**Kick-off: solar-powered vibrating insect**

Science teachers who run our solar energy lessons want something livelier than a lamp and a meter. We'll make them a small vibrating insect bot: put it in the sun and it shakes itself about the table; shade it with a hand and it stops. It must be recognisable as an insect at a glance.

We expect to build 200 a year. This is a cheap product, so keep the piece count and any set-up costs down. Processes and suppliers are open.

What it has to meet:

- Sunlight is the only source of energy. It must start from rest in hazy sun, half of full strength.
- The printed worksheet fixes the full-sun figures: 1.25 V at the supply under load, about 0.02 W, and shaking at 6,000 cycles a minute. Pupils must be able to reach the supply with meter probes.
- It must visibly travel on a smooth, level desk. Direction doesn't matter, and it carries nothing.
- It goes into an existing tray compartment of 60 x 50 x 35 mm, complete and ready to run.
- Mass no more than 10 g, so that a fall from a desk does little harm.
- It must not scratch varnished desks.
- Children will squash it. Anything that gets bent out of shape must go back by hand, without tools.
- It is used dry, on window sills and outdoors, in direct sun with air up to 40 °C.

Please come back with a layout, the sums that show it will shake hard enough to move, and a plain list of what still needs testing.

**Design reasoning**

**Shaking hard enough to move**

An insect that only hums isn't enough. To shuffle, its feet must slip in every cycle. They do so most surely if the shaking force exceeds the weight, so I aim for that. I set myself 7 g, or 0.07 N, against the limit of 10 g. At 6,000 cycles a minute I want about 0.1 N.

An off-centre weight on a motor shaft gives that without gears or linkages. A tungsten half-round of 2 mm radius and 3 mm length, on a small hub, has an unbalance of about 0.26 g mm. At 628 rad/s that is 0.26 × 10⁻⁶ × 628² = 0.10 N, one and a half times the toy's weight.

The shaft's direction matters. With the shaft upright, the weight would push the toy sideways but not up. Lying along the body, it pushes up and down as well, so I lay it there, on the centre line.

**Two cells and a motor that suits them**

The worksheet's 1.25 V points to two silicon cells in series, 1.3 V open. A flat coin motor is cheap, but usually wants 2.5 V or more, which misses the worksheet figure. I choose a coreless cylindrical motor, 4 mm across and 8 mm long, with a 30 ohm winding. At stall it draws 1.25 / 30 = 42 mA; running, about 17 mA, which is 0.02 W.

The panel gives 110 mA in full sun, so 55 mA in half sun, still above the stall current. Starting means lifting the hanging weight: 0.26 × 10⁻⁶ × 9.81 = 0.0026 mN m. The motor gives 0.045 mN m at stall, and needs an estimated 0.015 running. Its front bush carries about 0.15 N on 0.6 x 1 mm, or 0.25 N/mm², which is light for sintered bronze.

A larger panel is tempting. But one that fills the compartment's 60 x 50 mm would weigh 9.6 g by area, against 3.1 g for 44 x 22 mm, and the toy would pass 10 g. I take the smaller one, bought potted in epoxy with two solder pads underneath.

**The panel is the body**

A separate underbody would give neat sockets for the legs. A 1 mm fibreglass plate of the panel's size adds about 1.8 g, cuts the force-to-weight ratio from 1.5 to 1.2, and needs making. The potted panel is stiff and flat, so the motor, legs and antennae hang from its underside in hot melt. At 200 a year a glue gun suits better than a moulded shell.

The weight sweeps the same 2 mm radius as the motor's can. Glued straight to the board, it would scrape. I put a solid acrylic shim, 4 x 6 x 1 mm, between can and board, so the gap is 1 mm and doesn't depend on how hard someone presses into soft glue. It is laser-cut from sheet. The glue bed, 6 x 7 mm, is 4 mm deep; the can's axis lies 3 mm below the board, so the bed grips it past its widest line. It ends 0.75 mm short of the weight.

**Legs that a child can bend back**

Spring steel legs would be livelier, but they are hard to reset by hand and their cut ends scratch. I use hook-up wire: solid tinned copper of 0.8 mm in PVC of 1.4 mm. At each foot the insulation reaches 0.3 mm past the copper, so only PVC touches the desk.

Six separate legs would mean six roots to hold at the right angle while glue sets. Instead each pair is one length running across the body, cut and bent round pins on a simple jig. That makes three leg pieces, and a fourth for both antennae.

A straight round cross bar would roll under the thumb, and hot melt bonds poorly to PVC. So each bar has a V, 10 mm wide, that lies flat on the board. It sets the lean of the legs as the pair is pressed down, and locks the wire in its glue by shape.

The Vs go where there is room. The front one points back, away from the antennae. The middle one points forward, away from the motor's leads. The rear one also points back, because forward it would run into the weight's cover. It is only 2.7 mm deep against 4.2 mm for the others: at 4.2 it would stick out past the panel's rear edge.

The front legs lean 29° forward, the middle ones 16° back and the rear ones 23° back. The feet span about 48 mm lengthwise and 38 to 44 mm across, outside the panel on every side. The board stands 14.5 mm above the table, which leaves 9.5 mm under the motor and 8.5 mm under the weight's cover.

For strength I put the toy's weight and the full shaking force, 0.17 N, on one rear foot. The lever to the glue is about 12 mm, so the copper sees 0.17 × 12 / 0.050 mm³ = 41 N/mm², below soft copper's yield of about 70 N/mm². Each turn swings it by at most ±21 N/mm², against a fatigue strength of some 60. A child's thumb will exceed that; then the leg is simply bent back.

**Face and wiring**

The antennae are a U of the same wire. Its base lies flat in glue under the front edge and its ends rise ahead of the panel. In low sun from the front they can shade 2.8 of the front cell's 17.4 mm, and the eyes beside them up to 1 mm more at each edge. If half of full sun still falls on the panel, it then gives about 55 × 12.6 / 17.4 = 40 mA. The motor starts at 0.35 V, which takes only 0.35 / 30 = 12 mA.

Bought 7 mm googly eyes sit on 9.2 mm yellow foam discs, laser-cut from 2 mm sheet, on the front corners. Their loose pupils show the shaking even when the insect barely travels. Each looks 8° outward and 23° up.

Two leads run from the motor's end cap to the pads, each held by a dab of glue ahead of its solder so that the shaking doesn't work on the joint. There is no switch and no electronics between them. The leg glue stops short of the pads, at the rear by only 0.2 mm, so they must be masked while it is laid; the solder stays bare for meter probes.

**Building it face down**

The panel lies face down with its head end overhanging a padded block. Shim and motor go on first, then their glue, the soldering and the lead dabs. The cover is stood over the weight, and the rear legs' glue holds it together with them. The middle and front legs follow, each with its own glue. Then come the antennae, the eye discs and the eyes. Last, the insect stands on a flat plate and any foot that hangs clear is bent down. A leg pair can be freed by warming its glue; the motor isn't meant to be replaced.

**Against the brief**

- Sunlight only: met; the panel alone feeds the motor.
- Compartment: met, at 50.8 x 44.9 x 29.4 mm over eyes, feet and antennae, in 60 x 50 x 35 mm.
- Mass: met, at about 7 g.
- 1.25 V, 0.02 W and 6,000 a minute: met by the ratings of the bought parts in full sun, as long as the cells stay cool. Hot cells miss the voltage and the speed, at about 1.1 V and 5,000 a minute, and a third cell would overshoot, at 1.1 × 3 / 2 = 1.65 V. Can the worksheet print a second pair of figures for a hot panel?
- Start in half sun: met when half of full strength falls on the panel, with about 40 mA against the 12 mA needed, even when antennae and eyes shade the front cell from straight ahead. A low sun gives the level panel less; that is to be tested.
- Recognisable as an insect: it has the six legs, antennae and eyes; to be tested on a class.
- Stopping under a hand: to be tested. The motor starts at only 0.35 V, so stray light may keep it turning. If it does, it needs a motor that starts at a higher voltage.
- Travel: with cool cells the force is there, 0.10 N against 0.07 N; speed is to be tested. It can't be steered.
- Probe access: met, from below, on bare solder 2.4 mm wide and 16 mm apart, with the insect held up in the sun.
- Scratching: met at the feet while the PVC lasts; wear is to be tested. Copper flush at the antennae's tips could mark a desk when the insect lands on its back, so there too the insulation reaches 0.3 mm past it.
- Bending back by hand: met for legs and antennae, as the copper gives at 0.8³ / 6 × 70 = 6 N mm, or 0.5 N at a foot, though soft copper tires after many bends. Squashed flat, the insect lands on the weight's cover; whether its 0.5 mm wall springs back is to be tested.
- Sun at 40 °C: not met with the present glue, otherwise to be tested, and my main worry. Hot cells may give nearer 1.1 V. At perhaps 5,000 rpm the force drops to 0.07 N, barely the toy's weight. The hot melt may also soften behind a black panel: some 30 °C above the air makes 70 °C, where EVA loses much of its strength. It must give way to a grade rated above that, such as polyamide, which isn't in the model yet.
- Cost: not costed, and open until it is, before release. It has few pieces and needs no moulds.

At stall the weight pushes with only 0.045 / 2 = 0.02 N, so a finger stops it, but hair could wind round a bare shaft. A light nylon cover therefore shuts the weight in against the board. It is 3D printed, so it needs no mould. It clears the weight by 0.5 mm at the sides, below and behind, and its 6 mm width fits the 6.2 mm between the drops of the rear legs' glue. Its two feet lie flat on the board, where that glue runs over them. A slit of 0.2 mm stays open round the motor's can; fine hair, under 0.1 mm thick, can find its way in, so the slit must still be closed, with glue or a closer slot. The cover costs one more piece and 0.06 g.

design.py (build123d, millimetres) builds the pieces and their assembly, and ends with product, the parts list, where each made piece names the folder of its shop programs. Its other words: bodies: what moves as one, the first standing still; joins: how the copies of a body hold; joints: a tree, each at 0 in the pose drawn; cables: drawn only; order: each copy with the way it comes from, and how far; show: about six seconds of the product at work; slack: loose by nature, but captive; in_place: wound, tied or threaded where it sits; yearly: how many are made in a year; spec: the ratings, loads, sizes and flows of such a product; drives: what moves each axis.

FILE: design.py
"""Solar-powered vibrating insect: a solar panel on six wire legs, shaken along by a pager motor."""

import math
from collections import namedtuple
from functools import cache

from build123d import *

# The head points to -y and the insect's left side to +x.

# Epoxy mini solar panel, bought whole; its origin is the middle of its underside
# Only its outside is drawn: board and epoxy are one body, and the cells lie in the clear face through which they are seen
PANEL_W, PANEL_L = 22, 44
PANEL_Z = 14.5  # underside above the table
BOARD_T = 1
RESIN_T, RESIN_RUN = 1, 2.2  # the epoxy rises to its crown over this run from each edge
CELL_W, CELL_L, CELL_GAP = 17.4, 18.4, 0.9  # two cells, one behind the other
CELL_T = 0.3
FINGERS, FINGER_PITCH, FINGER_W, GRID_T = 9, 2.1, 0.25, 0.05  # silver lines on each cell
STRIP_W = 1.1  # collector strip along the left edge, and the tab that is soldered on it
TAB_L = 3  # on the rear cell, from the gap
PAD, PAD_T, PAD_X, PAD_Y = 3, 0.05, 8, 10.2  # its two solder pads, flush with the underside
SOLDER_D, SOLDER_H = 2.4, 0.9
PANEL_T = BOARD_T + RESIN_T
STRIP_X = (CELL_W - STRIP_W) / 2

# Legs and antennae: hook-up wire 0.8/1.4, solid tinned copper in tan PVC
WIRE_D = 1.4
CORE_D = 0.8
CORE_SHORT = 0.3  # the insulation is drawn over the cut end of each foot and antenna, so that no copper scratches the table
WIRE_Z = PANEL_Z - WIRE_D / 2  # every wire lies directly on the board
HIP_R, BOW_R = 3, 20
KINK_W, KINK_R = 10, 2  # a V in each cross bar lies flat on the board: it sets the rake, and keys the pair in its glue
# y: place of the cross bar; bar: its length from hip to hip; kink: the corner of its V, to the rear; hip, bow: the two bends of each leg; rake: lean to the rear
Legs = namedtuple("Legs", "y bar kink hip bow rake")
FRONT = Legs(y=-17, bar=22.2, kink=5, hip=55, bow=16, rake=-29)
MIDDLE = Legs(y=0, bar=21.2, kink=-5, hip=31, bow=40, rake=16)
REAR = Legs(y=18, bar=18.8, kink=3, hip=31, bow=33, rake=23)
ANTENNA_X, ANTENNA_Y, ANTENNA_H = 7, -23.2, 15.5
ANTENNA_R = 2  # curl under the front edge
ANTENNA_KNEE, ANTENNA_LEAN, ANTENNA_SPLAY = 5.5, 7, 3  # from this height they bow back and apart, by these angles
ANTENNA_IN, ANTENNA_BACK = 4.5, 3.5  # from the curl to the cross bar

# Eyes; their origin is the middle of the disc's back
DISC_D, DISC_T = 9.2, 2
EYE_X, EYE_Z = 12.3, 15.6
EYE_OUT, EYE_UP = 8, 23  # degrees by which each looks outward and upward
EYE_D, EYE_H, EYE_BACK_T = 7, 2.4, 0.4
DOME_D, DOME_T, DOME_SKIRT = 6.6, 0.15, 0.7
PUPIL_D, PUPIL_T, PUPIL_PLAY = 3.8, 0.3, 0.1

# Hot melt; each deposit has the panel's origin, except the dabs over the leads, which have their pad's
GLUE_PLAY = 0.02  # the melt wets what it holds; it is drawn with this play
BEAD_W, BEAD_H = 2.6, 2.1  # over a cross bar and its V
Drop = namedtuple("Drop", "x y r length")
FRONT_DROP = Drop(x=8, y=-16.6, r=2.8, length=6.4)
MIDDLE_DROP = Drop(x=7.1, y=1.7, r=3.8, length=11.2)
REAR_DROP = Drop(x=7, y=16.2, r=3.9, length=8.6)
RUN_D, RUN_L, DRIP_D = 1.9, 3.5, 2.3  # the front glue runs this far down each hip, and ends in a drip behind the eye
POOL_W, POOL_L, POOL_R, POOL_Y = 19, 5, 2.2, -19.5  # under the front edge
CURL_DROP_R, CURL_DROP_H, CURL_DROP_AT = 1.8, 1.6, (6.6, -21.8, -1.2)  # under each antenna's curl
EYE_DAB_R, EYE_DAB_AT = 2.7, (11.2, -21.2, -0.6)  # behind each disc
BED_W, BED_L, BED_H = 6, 7, 4  # round the motor and its shim
LEAD_DAB_R, LEAD_DAB_AWAY = 1.1, 2.7  # over each lead, this far from the middle of its pad

# Coreless vibration motor 4 x 8; its origin is the middle of the can's front face, the shaft points to +z
MOTOR_D, MOTOR_L = 4, 8
MOTOR_Y = 11.7  # its front face
SHIM_W, SHIM_L, SHIM_T, SHIM_R = 4, 6, 1, 0.5  # the can is pressed on a solid shim, whose thickness is the weight's running gap
CAN_T, NOSE_D, NOSE_L = 0.2, 2.1, 0.4
CRIMPS, CRIMP_W, CRIMP_L = 4, 0.5, 0.2  # notches where the can's rim is crimped on the end cap
CAP_L, CAP_SPIGOT, CAP_FLOOR, CAP_BORE = 0.6, 0.7, 0.4, 2.9
HOLDER_D, HOLDER_L = 1.6, 5.6
BUSH_D, BUSH_L = 1.2, 1
MAGNET_D, MAGNET_L = 2.7, 4.6
COIL_D, COIL_T, COIL_L, COIL_Z = 3.4, 0.25, 5.4, -0.7
HUB_L, HUB_BOSS_D = 0.6, 0.9
COMMUTATOR_D, COMMUTATOR_L, SEGMENTS, SEGMENT_GAP = 1.1, 1.2, 3, 10  # the gap in degrees
BRUSH_T, BRUSH_W, BRUSH_L = 0.1, 0.4, 1.6
SHAFT_D, SHAFT_PLAY = 0.6, 0.03
WASHER_D, WASHER_T, END_PLAY = 1.4, 0.1, 0.05
WEIGHT_R, WEIGHT_L, WEIGHT_HUB_D = 2, 3, 1.4
LEAD_D, LEAD_X, LEAD_R = 0.5, 0.9, 1.6
LEAD_FLAT, LEAD_ANGLE, LEAD_DROP = 3.8, 40, 0.45  # each lead lies along the board before its pad
HUB_Z = COIL_Z - COIL_L
WEIGHT_Z = NOSE_L + END_PLAY + WASHER_T
MOTOR_Z = PANEL_Z - SHIM_T - MOTOR_D / 2
CAN_Y = MOTOR_Y - (MOTOR_L - CAP_L) / 2  # middle of the can, its shim and its glue

# Cover over the spinning weight; its origin lies on the board, in the middle of its front edge
COVER_GAP, COVER_T = 0.5, 0.5  # running gap round the weight, and wall
COVER_PLAY = 0.2  # round the can, in the front wall
COVER_FOOT = 2  # each foot runs this far out, into the rear glue
COVER_Y = CAN_Y + BED_L / 2  # close behind the motor's glue
COVER_L = MOTOR_Y + WEIGHT_Z + WEIGHT_L + COVER_GAP + COVER_T - COVER_Y

# Ratings in full sun: the panel's voltage open, and under the motor's light load
OPEN_VOLTS, VOLTS, CELL_MA = 1.3, 1.25, 110
MOTOR_OHMS, MOTOR_RPM = 30, 6000

STANDING = (Align.CENTER, Align.CENTER, Align.MIN)
HANGING = (Align.CENTER, Align.CENTER, Align.MAX)


# ---------------------------------------------------------------- places

PANEL_AT = Location((0, 0, PANEL_Z))
PADS_AT = [Location((side * PAD_X, PAD_Y, 0)) for side in (-1, 1)]  # pads, cells and tab are placed on the panel
CELLS_AT = [Location((0, side * (CELL_L + CELL_GAP) / 2, PANEL_T - CELL_T)) for side in (-1, 1)]
TAB_AT = Location((STRIP_X, (CELL_GAP + TAB_L) / 2, PANEL_T + GRID_T))
MOTOR_AT = Location((0, MOTOR_Y, MOTOR_Z), (-90, 0, 0))
SHIM_AT = Location((0, CAN_Y, PANEL_Z - SHIM_T))
COVER_AT = Location((0, COVER_Y, PANEL_Z))
ANTENNAE_AT = Location((0, ANTENNA_Y, WIRE_Z))


def legs_at(legs):
    return Location((0, legs.y, WIRE_Z), (90 + legs.rake, 0, 0))


def pad_plane(side):
    """The middle of a motor pad, with x along the way in which its lead arrives."""
    angle = math.radians(LEAD_ANGLE)
    return Plane((side * PAD_X, PAD_Y, PANEL_Z), x_dir=(side * math.cos(angle), math.sin(angle), 0), z_dir=(0, 0, 1))


def eye_plane(side):
    """The back of a disc, which lies against the board's upper front corner; side is 1 on the left, -1 on the right."""
    out, up = math.radians(EYE_OUT), math.radians(EYE_UP)
    gaze = Vector(side * math.sin(out) * math.cos(up), -math.cos(out) * math.cos(up), math.sin(up))
    corner = Vector(side * PANEL_W / 2, -PANEL_L / 2, PANEL_Z + BOARD_T)
    y = (corner - Vector(side * EYE_X, 0, EYE_Z)).dot(gaze) / gaze.Y
    return Plane((side * EYE_X, y, EYE_Z), x_dir=Vector(0, 0, 1).cross(gaze), z_dir=gaze)


# ---------------------------------------------------------------- legs and antennae


@cache
def bar_line(legs, length):
    """Centre line of a cross bar, in the frame of its legs: the V stands out of their plane, so that it lies level when they lean by the rake."""
    corner = Vector(0, 0, -legs.kink).rotate(Axis.X, -legs.rake)
    with BuildLine() as line:
        FilletPolyline((-length / 2, 0, 0), (-KINK_W / 2, 0, 0), corner, (KINK_W / 2, 0, 0), (length / 2, 0, 0), radius=KINK_R)
    return line.wire()


@cache
def legs_line(legs, short=0):
    """Centre line of a pair of legs, which lie in XY with the feet toward -y. The shins end where their cut rims meet the table."""
    bar = bar_line(legs, legs.bar)
    with BuildLine() as line:
        add(bar)
        hip = JernArc((legs.bar / 2, 0), (1, 0), HIP_R, -legs.hip)
        bow = JernArc(hip @ 1, hip % 1, BOW_R, -legs.bow)
        upright = math.cos(math.radians(legs.rake))
        fall = -(bow % 1).Y * upright
        height = WIRE_Z + (bow @ 1).Y * upright - WIRE_D / 2 * math.sqrt(1 - fall**2)
        shin = PolarLine(bow @ 1, height / fall - short, direction=bow % 1)
        mirror([hip, bow, shin], about=Plane.YZ)
    return line.wire()


@cache
def antennae_line(short=0):
    """Centre line of both antennae: a cross bar under the panel, a curl forward and outward, and the rise."""
    height = ANTENNA_H - short
    lean, splay = ((height - ANTENNA_KNEE) * math.tan(math.radians(angle)) for angle in (ANTENNA_LEAN, ANTENNA_SPLAY))
    left = [(ANTENNA_X - ANTENNA_IN, ANTENNA_BACK, 0), (ANTENNA_X, 0, 0), (ANTENNA_X, 0, ANTENNA_KNEE), (ANTENNA_X + splay, lean, height)]
    right = [(-x, y, z) for x, y, z in reversed(left)]
    with BuildLine() as line:
        FilletPolyline(*right, *left, radius=[BOW_R, *[ANTENNA_R] * 4, BOW_R])
    return line.wire()


def wire(line, outer, inner=0):
    with BuildPart() as part:
        with BuildSketch(Plane(line @ 0, z_dir=line % 0)) as section:
            Circle(outer / 2)
            if inner:
                Circle(inner / 2, mode=Mode.SUBTRACT)
        sweep(section.sketch, path=line)
    return part.part


def make_front_legs():
    return wire(legs_line(FRONT), WIRE_D, CORE_D)


def make_front_leg_core():
    return wire(legs_line(FRONT, CORE_SHORT), CORE_D)


def make_middle_legs():
    return wire(legs_line(MIDDLE), WIRE_D, CORE_D)


def make_middle_leg_core():
    return wire(legs_line(MIDDLE, CORE_SHORT), CORE_D)


def make_rear_legs():
    return wire(legs_line(REAR), WIRE_D, CORE_D)


def make_rear_leg_core():
    return wire(legs_line(REAR, CORE_SHORT), CORE_D)


def make_antennae():
    return wire(antennae_line(), WIRE_D, CORE_D)


def make_antenna_core():
    return wire(antennae_line(CORE_SHORT), CORE_D)


# ---------------------------------------------------------------- eyes


def make_eye_disc():
    with BuildPart() as disc:
        with BuildSketch():
            Circle(DISC_D / 2)
        extrude(amount=DISC_T)
    return disc.part


def make_eye_back():
    with BuildPart() as back:
        Cylinder(EYE_D / 2, EYE_BACK_T, align=STANDING)
    return back.part


def make_eye_dome():
    shoulder = EYE_BACK_T + DOME_SKIRT
    with BuildPart() as dome:
        with BuildSketch(Plane.XZ):
            with Locations((0, shoulder)):
                Ellipse(DOME_D / 2, EYE_H - shoulder)
                Ellipse(DOME_D / 2 - DOME_T, EYE_H - shoulder - DOME_T, mode=Mode.SUBTRACT)
                Rectangle(DOME_D, EYE_H, align=(Align.MIN, Align.MIN), mode=Mode.INTERSECT)
            with Locations((DOME_D / 2, EYE_BACK_T)):
                Rectangle(DOME_T, DOME_SKIRT, align=(Align.MAX, Align.MIN))
                Rectangle((EYE_D - DOME_D) / 2, DOME_T, align=(Align.MIN, Align.MIN))  # rim, sealed to the back
        revolve(axis=Axis.Z)
    return dome.part


def make_pupil():
    """Loose in its dome, it lies at the bottom."""
    with BuildPart() as pupil:
        with Locations((0, DOME_T + PUPIL_PLAY - (DOME_D - PUPIL_D) / 2, EYE_BACK_T + PUPIL_PLAY)):
            Cylinder(PUPIL_D / 2, PUPIL_T, align=STANDING)
    return pupil.part


# ---------------------------------------------------------------- solar panel


@cache
def make_panel_board():
    """The black board under its crown of epoxy."""
    with BuildPart() as board:
        for plane, width, length, mode in ((Plane.XZ, PANEL_W, PANEL_L, Mode.ADD), (Plane.YZ, PANEL_L, PANEL_W, Mode.INTERSECT)):
            with BuildSketch(plane):
                with BuildLine():
                    crown = Line((RESIN_RUN - width / 2, PANEL_T), (width / 2 - RESIN_RUN, PANEL_T))
                    foot = Polyline((-width / 2, BOARD_T), (-width / 2, 0), (width / 2, 0), (width / 2, BOARD_T))
                    TangentArc(crown @ 0, foot @ 0, tangent=(-1, 0))
                    TangentArc(crown @ 1, foot @ 1, tangent=(1, 0))
                make_face()
            extrude(amount=length, both=True, mode=mode)
        with Locations(*CELLS_AT):
            Box(CELL_W, CELL_L, CELL_T, align=STANDING, mode=Mode.SUBTRACT)
        with Locations(*PADS_AT):
            Box(PAD, PAD, PAD_T, align=STANDING, mode=Mode.SUBTRACT)
    return board.part


def make_panel_pad():
    with BuildPart() as pad:
        Box(PAD, PAD, PAD_T, align=STANDING)
    return pad.part


@cache
def make_solar_cell():
    """Its back is the plus pole."""
    with BuildPart() as cell:
        Box(CELL_W, CELL_L, CELL_T, align=STANDING)
    return cell.part


@cache
def make_cell_grid():
    """The cell's minus pole: silver fingers on one collector strip."""
    with BuildPart() as grid:
        with BuildSketch(Plane.XY.offset(CELL_T)):
            with GridLocations(0, FINGER_PITCH, 1, FINGERS):
                Rectangle(CELL_W, FINGER_W)
            with Locations((STRIP_X, 0)):
                Rectangle(STRIP_W, CELL_L)
        extrude(amount=GRID_T)
    return grid.part


def make_cell_tab():
    """The bright end of the ribbon that links the rear cell to the front one."""
    with BuildPart() as tab:
        Box(STRIP_W, TAB_L, GRID_T, align=STANDING)
    return tab.part


def make_solder_joint():
    radius = (SOLDER_D**2 / 4 + SOLDER_H**2) / (2 * SOLDER_H)
    with BuildPart() as joint:
        with Locations((0, 0, radius - SOLDER_H)):
            Sphere(radius)
        split(bisect_by=Plane.XY, keep=Keep.BOTTOM)
    return joint.part


# ---------------------------------------------------------------- motor


def ring(outer, inner, top, length):
    with BuildPart() as part:
        with BuildSketch(Plane.XY.offset(top)):
            Circle(outer / 2)
            Circle(inner / 2, mode=Mode.SUBTRACT)
        extrude(amount=-length)
    return part.part


def make_motor_can():
    with BuildPart() as can:
        Cylinder(MOTOR_D / 2, MOTOR_L - CAP_L, align=HANGING)
        fillet(can.edges().sort_by(Axis.Z)[-1], 1.5 * CAN_T)
        Cylinder(NOSE_D / 2, NOSE_L, align=STANDING)
        with Locations((0, 0, -CAN_T)):
            Cylinder(MOTOR_D / 2 - CAN_T, MOTOR_L, align=HANGING, mode=Mode.SUBTRACT)
        Hole(HOLDER_D / 2)
        with Locations((0, 0, CAP_L - MOTOR_L)), PolarLocations(MOTOR_D / 2, CRIMPS, 180 / CRIMPS):
            Box(4 * CAN_T, CRIMP_W, CRIMP_L, align=STANDING, mode=Mode.SUBTRACT)
    return can.part


def make_magnet_holder():
    return ring(HOLDER_D, BUSH_D, NOSE_L, HOLDER_L)


def make_motor_bush():
    return ring(BUSH_D, SHAFT_D + 2 * SHAFT_PLAY, 0, BUSH_L)


def make_motor_magnet():
    return ring(MAGNET_D, HOLDER_D, NOSE_L - HOLDER_L + MAGNET_L, MAGNET_L)


def make_motor_end_cap():
    with BuildPart() as cap:
        with Locations((0, 0, -MOTOR_L)):
            Cylinder(MOTOR_D / 2, CAP_L, align=STANDING)
            Cylinder(MOTOR_D / 2 - CAN_T, CAP_L + CAP_SPIGOT, align=STANDING)
            with PolarLocations(LEAD_X, 2):
                Cylinder(LEAD_D / 2, CAP_FLOOR, align=STANDING, mode=Mode.SUBTRACT)  # for the brush posts
        with Locations((0, 0, CAP_FLOOR - MOTOR_L)):
            Cylinder(CAP_BORE / 2, MOTOR_L, align=STANDING, mode=Mode.SUBTRACT)
    return cap.part


def make_motor_brush():
    """A post through the end cap, to which the lead is soldered, and the leaf that lies on the commutator."""
    with BuildPart() as brush:
        with Locations((LEAD_X, 0, -MOTOR_L)):
            Cylinder(LEAD_D / 2, CAP_L + CAP_SPIGOT, align=STANDING)
        with Locations((COMMUTATOR_D / 2, 0, CAP_L + CAP_SPIGOT - MOTOR_L)):
            Box(BRUSH_T, BRUSH_L, BRUSH_W, align=(Align.MIN, Align.CENTER, Align.MAX))
            Box(LEAD_X - COMMUTATOR_D / 2, BRUSH_W, BRUSH_W, align=(Align.MIN, Align.CENTER, Align.MAX))
    return brush.part


def make_motor_shaft():
    tail = CAP_FLOOR + END_PLAY - MOTOR_L
    with BuildPart() as shaft:
        with Locations((0, 0, tail)):
            Cylinder(SHAFT_D / 2, WEIGHT_Z + WEIGHT_L - tail, align=STANDING)
        chamfer(shaft.edges().filter_by(GeomType.CIRCLE), SHAFT_D / 6)
    return shaft.part


def make_motor_winding():
    return ring(COIL_D, COIL_D - 2 * COIL_T, COIL_Z, COIL_L)


def make_rotor_hub():
    with BuildPart() as hub:
        with Locations((0, 0, HUB_Z)):
            Cylinder(COIL_D / 2 - COIL_T, HUB_L, align=STANDING)
            Cylinder(HUB_BOSS_D / 2, COMMUTATOR_L, align=HANGING)
            Hole(SHAFT_D / 2)
    return hub.part


def make_commutator():
    with BuildPart() as commutator:
        for k in range(SEGMENTS):
            with BuildSketch(Plane.XZ.rotated((0, 0, (k + 0.25) * 360 / SEGMENTS + SEGMENT_GAP / 2))):
                with Locations((HUB_BOSS_D / 2, HUB_Z)):
                    Rectangle((COMMUTATOR_D - HUB_BOSS_D) / 2, COMMUTATOR_L, align=(Align.MIN, Align.MAX))
                    Rectangle((COIL_D - HUB_BOSS_D) / 2, BRUSH_T, align=(Align.MIN, Align.MAX))  # riser to the winding
            revolve(axis=Axis.Z, revolution_arc=360 / SEGMENTS - SEGMENT_GAP)
    return commutator.part


def make_thrust_washer():
    return ring(WASHER_D, SHAFT_D, WEIGHT_Z, WASHER_T)


def make_eccentric_weight():
    """A half-round on a small hub, staked on the shaft; at rest it hangs down."""
    with BuildPart() as weight:
        with BuildSketch(Plane.XY.offset(WEIGHT_Z)):
            Circle(WEIGHT_R)
            Rectangle(2 * WEIGHT_R, WEIGHT_R, align=(Align.CENTER, Align.MIN), mode=Mode.INTERSECT)
            Circle(WEIGHT_HUB_D / 2)
            Circle(SHAFT_D / 2, mode=Mode.SUBTRACT)
        extrude(amount=WEIGHT_L)
    return weight.part


@cache
def make_motor_shim():
    with BuildPart() as shim:
        with BuildSketch():
            RectangleRounded(SHIM_W, SHIM_L, SHIM_R)
        extrude(amount=SHIM_T)
    return shim.part


@cache
def make_weight_cover():
    """A trough closed at the rear, with a slot for the can at the front; its open side and its two feet lie on the board."""
    axis, bore = MOTOR_Z - PANEL_Z, WEIGHT_R + COVER_GAP
    with BuildPart() as cover:
        with Locations((0, COVER_L / 2, 0)):
            Box(2 * (bore + COVER_T + COVER_FOOT), COVER_L, COVER_T, align=HANGING)
        for start, end, r, mode in (
            (0, COVER_L, bore + COVER_T, Mode.ADD),
            (COVER_T, COVER_L - COVER_T, bore, Mode.SUBTRACT),
            (0, COVER_T, MOTOR_D / 2 + COVER_PLAY, Mode.SUBTRACT),
        ):
            with BuildSketch(Plane.XZ.offset(-start)):
                with BuildLine():
                    Polyline((-r, axis), (-r, 0), (r, 0), (r, axis))
                    ThreePointArc((r, axis), (0, axis - r), (-r, axis))
                make_face()
            extrude(amount=start - end, mode=mode)
    return cover.part


# ---------------------------------------------------------------- hot melt


def wire_room(line, place):
    """What a wire takes up in the glue."""
    return PANEL_AT.inverse() * place * wire(line, WIRE_D + 2 * GLUE_PLAY)


def leg_glue(legs, drop):
    """A drop at each hip, and between them a bead that buries the cross bar and its V."""
    room = wire_room(legs_line(legs), legs_at(legs))
    bar = PANEL_AT.inverse() * legs_at(legs) * bar_line(legs, 2 * drop.x)
    with BuildPart() as glue:
        with BuildSketch(Plane.YZ.offset(-drop.x)):
            with Locations((legs.y, 0)):
                Ellipse(BEAD_W / 2, BEAD_H)
                Rectangle(BEAD_W, BEAD_H, align=(Align.CENTER, Align.MAX), mode=Mode.INTERSECT)
        sweep(path=bar)
        for side in (-1, 1):
            with BuildSketch():
                with Locations((side * drop.x, drop.y)):
                    Ellipse(drop.r, drop.length / 2)
                    Rectangle(drop.r, drop.length, align=(Align.MIN, Align.CENTER), mode=Mode.INTERSECT)
            revolve(axis=Axis((side * drop.x, 0, 0), (0, 1, 0)), revolution_arc=180)
        add(room, mode=Mode.SUBTRACT)
    return glue.part


@cache
def make_front_glue():
    held = leg_glue(FRONT, FRONT_DROP)
    rooms = [wire_room(legs_line(FRONT), legs_at(FRONT)), make_panel_board()]
    line = PANEL_AT.inverse() * legs_at(FRONT) * legs_line(FRONT)
    ends = [bar_line(FRONT, 2 * FRONT_DROP.x).length / 2, bar_line(FRONT, FRONT.bar).length / 2 + RUN_L]
    hip = line.trim(*(0.5 + end / line.length for end in ends))
    run = wire(hip, RUN_D)
    with BuildPart() as glue:
        add(run)
        with Locations(hip @ 1):
            Sphere(DRIP_D / 2)
        mirror(about=Plane.YZ)
        add(held)
        add(rooms, mode=Mode.SUBTRACT)
    return glue.part


def make_middle_glue():
    return leg_glue(MIDDLE, MIDDLE_DROP)


def make_rear_glue():
    """It also runs over the feet of the weight's cover."""
    held = leg_glue(REAR, REAR_DROP)
    cover = PANEL_AT.inverse() * COVER_AT * make_weight_cover()
    with BuildPart() as glue:
        add(held)
        add(cover, mode=Mode.SUBTRACT)
    return glue.part


@cache
def make_head_glue():
    """The pool that holds the antennae; it is laid against the front glue, once that has set."""
    rooms = [make_front_glue(), wire_room(legs_line(FRONT), legs_at(FRONT)), wire_room(antennae_line(), ANTENNAE_AT)]
    x, y, z = CURL_DROP_AT
    with BuildPart() as glue:
        with BuildSketch():
            with Locations((0, POOL_Y)):
                RectangleRounded(POOL_W, POOL_L, POOL_R)
        extrude(amount=-BEAD_H)
        fillet(glue.edges().group_by(Axis.Z)[0], 0.9 * BEAD_H)
        for side in (-1, 1):
            with BuildSketch(Plane((side * x, y, z), x_dir=(0, 1, 0), z_dir=(1, 0, 0))):
                Ellipse(CURL_DROP_R, CURL_DROP_H / 2)
                Rectangle(CURL_DROP_R, CURL_DROP_H, align=(Align.MIN, Align.CENTER), mode=Mode.INTERSECT)
            revolve(axis=Axis((side * x, y, z), (0, 0, 1)))
        add(rooms, mode=Mode.SUBTRACT)
    return glue.part


@cache
def make_left_eye_glue():
    there = [make_panel_board(), make_front_glue(), make_head_glue()]
    disc = Plane(PANEL_AT.inverse() * eye_plane(1).location)
    with BuildPart() as glue:
        with Locations(EYE_DAB_AT):
            Sphere(EYE_DAB_R)
        split(bisect_by=disc, keep=Keep.BOTTOM)
        add(there, mode=Mode.SUBTRACT)
    return glue.part


def make_right_eye_glue():
    left = make_left_eye_glue()
    with BuildPart() as glue:
        add(left)
        mirror(about=Plane.YZ, mode=Mode.REPLACE)
    return glue.part


def make_motor_glue():
    """The bed buries the shim and grips the can past its widest line; it stops short of the weight and the end cap."""
    shim = PANEL_AT.inverse() * SHIM_AT * make_motor_shim()
    with BuildPart() as glue:
        with BuildSketch():
            with Locations((0, CAN_Y)):
                RectangleRounded(BED_W, BED_L, BED_W / 4)
        extrude(amount=-BED_H)
        fillet(glue.edges().group_by(Axis.Z)[0], (BED_W - MOTOR_D) / 3)
        with Locations(PANEL_AT.inverse() * MOTOR_AT):
            Cylinder(MOTOR_D / 2 + GLUE_PLAY, MOTOR_L, align=HANGING, mode=Mode.SUBTRACT)
        add(shim, mode=Mode.SUBTRACT)
    return glue.part


def make_lead_glue():
    """Holds a lead to the board, so that the shaking does not work on its solder joint; its origin is the middle of the pad."""
    with BuildPart() as glue:
        with Locations((-LEAD_DAB_AWAY, 0, 0)):
            Sphere(LEAD_DAB_R)
        split(bisect_by=Plane.XY, keep=Keep.BOTTOM)
        with BuildSketch(Plane.YZ):
            with Locations((0, -LEAD_DROP)):
                Circle(LEAD_D / 2 + GLUE_PLAY)
        extrude(amount=-2 * LEAD_FLAT, mode=Mode.SUBTRACT)
    return glue.part


if __name__ == "__main__":
    pads = [pad_plane(side).location for side in (-1, 1)]
    discs = [eye_plane(side).location for side in (1, -1)]
    eyes = [disc * Location((0, 0, DISC_T)) for disc in discs]
    assembly = Compound(children=[
        PANEL_AT * make_panel_board(),  # Panel board-1
        *[PANEL_AT * place * make_solar_cell() for place in CELLS_AT],  # Solar cell
        *[PANEL_AT * place * make_cell_grid() for place in CELLS_AT],  # Cell grid
        PANEL_AT * TAB_AT * make_cell_tab(),  # Cell tab-1
        *[PANEL_AT * place * make_panel_pad() for place in PADS_AT],  # Panel pad
        *[place * make_solder_joint() for place in pads],  # Solder joint
        SHIM_AT * make_motor_shim(),  # Motor shim-1
        MOTOR_AT * make_motor_can(),  # Motor can-1
        MOTOR_AT * make_magnet_holder(),  # Magnet holder-1
        *[MOTOR_AT * Location((0, 0, z)) * make_motor_bush() for z in (NOSE_L, NOSE_L - HOLDER_L + BUSH_L)],  # Motor bush
        MOTOR_AT * make_motor_magnet(),  # Motor magnet-1
        MOTOR_AT * make_motor_end_cap(),  # Motor end cap-1
        *[MOTOR_AT * turn * make_motor_brush() for turn in PolarLocations(0, 2)],  # Motor brush
        MOTOR_AT * make_motor_shaft(),  # Motor shaft-1
        MOTOR_AT * make_motor_winding(),  # Motor winding-1
        MOTOR_AT * make_rotor_hub(),  # Rotor hub-1
        MOTOR_AT * make_commutator(),  # Commutator-1
        MOTOR_AT * make_thrust_washer(),  # Thrust washer-1
        MOTOR_AT * make_eccentric_weight(),  # Eccentric weight-1
        COVER_AT * make_weight_cover(),  # Weight cover-1
        legs_at(FRONT) * make_front_legs(),  # Front legs-1
        legs_at(FRONT) * make_front_leg_core(),  # Front leg core-1
        legs_at(MIDDLE) * make_middle_legs(),  # Middle legs-1
        legs_at(MIDDLE) * make_middle_leg_core(),  # Middle leg core-1
        legs_at(REAR) * make_rear_legs(),  # Rear legs-1
        legs_at(REAR) * make_rear_leg_core(),  # Rear leg core-1
        ANTENNAE_AT * make_antennae(),  # Antennae-1
        ANTENNAE_AT * make_antenna_core(),  # Antenna core-1
        *[place * make_eye_disc() for place in discs],  # Eye disc
        *[place * make_eye_back() for place in eyes],  # Eye back
        *[place * make_eye_dome() for place in eyes],  # Eye dome
        *[place * make_pupil() for place in eyes],  # Pupil
        PANEL_AT * make_motor_glue(),  # Motor glue-1
        *[place * make_lead_glue() for place in pads],  # Lead glue
        PANEL_AT * make_front_glue(),  # Front glue-1
        PANEL_AT * make_head_glue(),  # Head glue-1
        PANEL_AT * make_middle_glue(),  # Middle glue-1
        PANEL_AT * make_rear_glue(),  # Rear glue-1
        PANEL_AT * make_left_eye_glue(),  # Left eye glue-1
        PANEL_AT * make_right_eye_glue(),  # Right eye glue-1
    ])

PANEL = f"epoxy mini solar panel {PANEL_L} x {PANEL_W} with solder pads, two cells, {OPEN_VOLTS} V open, {CELL_MA} mA"
MOTOR = f"coreless vibration motor {MOTOR_D} x {MOTOR_L} with eccentric weight and leads, {MOTOR_OHMS} ohm, {MOTOR_RPM} rpm at {VOLTS} V, starts at 0.35 V"
EYE = f"googly eye {EYE_D} mm, self-adhesive"
MODULE = ["Panel board-1", "Cell tab-1", *[f"{name}-{k}" for name in ("Solar cell", "Cell grid", "Panel pad") for k in (1, 2)]]
STATOR = ["Motor can-1", "Magnet holder-1", "Motor bush-1", "Motor bush-2", "Motor magnet-1", "Motor end cap-1", "Motor brush-1", "Motor brush-2"]
ROTOR = ["Motor shaft-1", "Motor winding-1", "Rotor hub-1", "Commutator-1", "Thrust washer-1", "Eccentric weight-1"]
# The wire comes insulated, and is cut and bent as one; insulation and core are listed as two pieces
WIRES = {"Front legs": "Front leg core", "Middle legs": "Middle leg core", "Rear legs": "Rear leg core", "Antennae": "Antenna core"}
GLUE_GRAMS = {"Motor glue": 0.06, "Lead glue": 0.002, "Front glue": 0.13, "Head glue": 0.11, "Middle glue": 0.32, "Rear glue": 0.26, "Left eye glue": 0.06, "Right eye glue": 0.06}
EYES = {"left pupil": (1, eye_plane(1)), "right pupil": (2, eye_plane(-1))}
DOWN = [0, 0, -1]


def folder(name):
    return name.lower().replace(" ", "_")


def lead(side, colour):
    """From its brush post round in a loop, up to the board, and through a dab of glue to the solder on its pad."""
    y, pad = MOTOR_Y - MOTOR_L, pad_plane(side)
    return {"d": LEAD_D, "finish": f"{colour} plastic", "through": [
        ["body", [side * LEAD_X, y, MOTOR_Z], [0, -1, 0]],
        ["body", [side * (LEAD_X + LEAD_R), y - LEAD_R, MOTOR_Z], [side, 0, 0]],
        ["body", [side * (LEAD_X + 2 * LEAD_R), y, MOTOR_Z], [0, 1, 0]],
        *[["body", list(pad.from_local_coords((-back, 0, -LEAD_DROP))), list(pad.x_dir)] for back in (LEAD_FLAT, 0)]]}


product = {
    "name": "Solar-powered vibrating insect toy",
    "yearly": 200,
    "pieces": {
        # The panel comes potted and tested; what shows of it is listed as pieces of that one unit
        "Panel board": {"bought": PANEL, "material": "fibreglass and epoxy", "finish": "#101012 plastic", "grams": 2.6},
        "Solar cell": {"bought": PANEL, "material": "silicon", "finish": "#12122c plastic", "grams": 0.22},
        "Cell grid": {"bought": PANEL, "material": "silver", "finish": "tinned", "grams": 0.03},
        "Cell tab": {"bought": PANEL, "material": "copper", "finish": "tinned", "grams": 0.0015},
        "Panel pad": {"bought": PANEL, "material": "copper", "finish": "tinned", "grams": 0.004},
        "Solder joint": {"bought": "solder Sn96.5Ag3Cu0.5", "material": "tin", "finish": "tinned", "grams": 0.02},
        "Motor shim": {"folder": "motor_shim", "material": "acrylic", "finish": "clear"},
        "Weight cover": {"folder": "weight_cover", "material": "PA12 plastic", "finish": "black plastic"},  # 3D printed nylon
        "Motor can": {"bought": MOTOR, "material": "steel, nickel plated", "finish": "nickel", "grams": 0.16},
        "Magnet holder": {"bought": MOTOR, "material": "brass", "finish": "brass", "grams": 0.04},
        "Motor bush": {"bought": MOTOR, "material": "sintered bronze", "finish": "bronze", "grams": 0.005},
        "Motor magnet": {"bought": MOTOR, "material": "neodymium", "finish": "nickel", "grams": 0.13},
        "Motor end cap": {"bought": MOTOR, "material": "PBT-GF30", "finish": "black plastic", "grams": 0.012},
        "Motor brush": {"bought": MOTOR, "material": "phosphor bronze", "finish": "brass", "grams": 0.003},
        "Motor shaft": {"bought": MOTOR, "material": "stainless steel", "finish": "steel", "grams": 0.025},
        "Motor winding": {"bought": MOTOR, "material": "copper", "finish": "copper", "grams": 0.09},
        "Rotor hub": {"bought": MOTOR, "material": "LCP plastic", "finish": "white plastic", "grams": 0.007},
        "Commutator": {"bought": MOTOR, "material": "copper", "finish": "copper", "grams": 0.01},
        "Thrust washer": {"bought": MOTOR, "material": "PTFE", "finish": "green plastic", "grams": 0.0003},
        "Eccentric weight": {"bought": MOTOR, "material": "tungsten alloy", "finish": "nickel", "grams": 0.35},
        **{name: {"folder": folder(name), "material": "PVC", "finish": "#dcbc6c plastic"} for name in WIRES},
        **{name: {"folder": folder(name), "material": "copper", "finish": "tinned"} for name in WIRES.values()},
        "Eye disc": {"folder": "eye_disc", "material": "foam", "finish": "#f0e430 plastic"},  # EVA craft foam
        "Eye back": {"bought": EYE, "material": "PS", "finish": "white plastic", "grams": 0.016},
        "Eye dome": {"bought": EYE, "material": "PET", "finish": "clear", "grams": 0.012},
        "Pupil": {"bought": EYE, "material": "PS", "finish": "#0c0c0e plastic", "grams": 0.004},
        **{name: {"bought": "hot-melt glue, EVA resin", "material": "EVA resin", "finish": "#b4b6b4 plastic", "grams": grams} for name, grams in GLUE_GRAMS.items()},
    },
    "bodies": {"body": ["Panel board-1"], "rotor": ROTOR, **{name: [f"Pupil-{k}"] for name, (k, _) in EYES.items()}},
    "joins": [
        # The panel comes with its cells and their grids potted in its epoxy, and its tab soldered
        *[[f"Solar cell-{k}", other, "glue"] for k in (1, 2) for other in ("Panel board-1", f"Cell grid-{k}")],
        ["Cell tab-1", "Cell grid-2", "solder"],
        *[[f"Solder joint-{k}", f"Panel pad-{k}", "solder"] for k in (1, 2)],
        *[[f"{name}-1", "Panel board-1", "glue"] for name in GLUE_GRAMS],
        ["Lead glue-2", "Panel board-1", "glue"],
        ["Motor shim-1", "Motor glue-1", "glue"],
        ["Motor can-1", "Motor glue-1", "glue"],
        ["Front legs-1", "Front glue-1", "glue"],
        ["Antennae-1", "Head glue-1", "glue"],
        ["Middle legs-1", "Middle glue-1", "glue"],
        ["Rear legs-1", "Rear glue-1", "glue"],
        ["Weight cover-1", "Rear glue-1", "glue"],
        ["Eye disc-1", "Left eye glue-1", "glue"],
        ["Eye disc-2", "Right eye glue-1", "glue"],
        *[[f"Eye back-{k}", f"Eye disc-{k}", "glue"] for k in (1, 2)],
    ],
    "joints": [
        {"name": "motor", "type": "hinge", "on": "body", "moves": "rotor", "at": [0, MOTOR_Y, MOTOR_Z], "axis": [0, 1, 0]},
        # A pupil is a loose disc that slides anywhere in its dome
        *[{"name": name, "type": "hinge", "on": "body", "moves": name, "at": list(plane.offset(DISC_T + EYE_BACK_T).origin), "axis": list(plane.z_dir), "slack": True}
          for name, (_, plane) in EYES.items()],
    ],
    # The weight's unbalance of 0.26 g mm shakes with 0.1 N at full speed, one and a half times what the insect weighs, so that its feet slip
    "drives": [{"joint": "motor", "by": ["Motor can-1", "Motor shaft-1"], "rated": 0.000015, "peak": 0.000045, "speed": 6 * MOTOR_RPM, "brake": False}],
    # One rail: the panel gives 1.25 V and up to 110 mA in full sun. Its two cells are in series inside it
    # Plus: the right pad, the red lead, one brush. Minus: the left pad, the blue lead, the other brush.
    # The motor hangs straight on it and takes 17 mA running, 42 mA at stall. There is no driver, switch or sensor: shade stops it.
    "cables": [lead(-1, "red"), lead(1, "blue")],
    "order": [
        # The panel lies face down on a padded block, with its head end overhanging for the antennae and eyes.
        # One hand presses each piece home on it, and the other lays that piece's own glue.
        {"put": MODULE},
        {"put": ["Motor shim-1"], "from": DOWN, "travel": 10},
        {"put": STATOR + ROTOR, "from": DOWN, "travel": 10},
        {"put": ["Motor glue-1"], "in_place": "poured"},
        {"put": ["Solder joint-1", "Solder joint-2"], "from": DOWN, "travel": 10},
        {"put": ["Lead glue-1", "Lead glue-2"], "in_place": "poured"},
        *[{"group": name, "steps": [{"put": [f"{name}-1"]}, {"put": [f"{core}-1"], "in_place": "threaded"}]} for name, core in WIRES.items()],
        {"put": ["Weight cover-1"], "from": DOWN, "travel": 10},  # it stands on the board until the rear glue holds its feet
        *[step for row in ("Rear", "Middle", "Front")
          for step in ({"put": [f"@{row} legs"], "from": DOWN, "travel": 10}, {"put": [f"{row} glue-1"], "in_place": "poured"})],
        {"put": ["@Antennae"], "from": [0, -1, 0], "travel": 10},
        {"put": ["Head glue-1"], "in_place": "poured"},
        {"put": ["Left eye glue-1", "Right eye glue-1"], "in_place": "poured"},
        *[{"put": copies, "from": list(plane.z_dir), "travel": 10} for k, plane in EYES.values()
          for copies in ([f"Eye disc-{k}"], [f"Eye back-{k}", f"Eye dome-{k}", f"Pupil-{k}"])],
        # Last, it is stood on a flat plate, and a foot that stands clear is bent down; the legs are drawn as set
    ],
    "show": [{"move": {"motor": 360 * (k + 1), "left pupil": left, "right pupil": right}, "seconds": 0.5, "steady": True}
             for k, (left, right) in enumerate([(15, 10), (-30, -25), (55, 40), (-45, -65), (70, 35), (-35, -70), (50, 65), (-70, -40), (40, 55), (-30, -20), (10, 15), (0, 0)])],
    "spec": {"grams": 7, "volts": VOLTS, "watts": 0.02, "rpm": MOTOR_RPM},
}
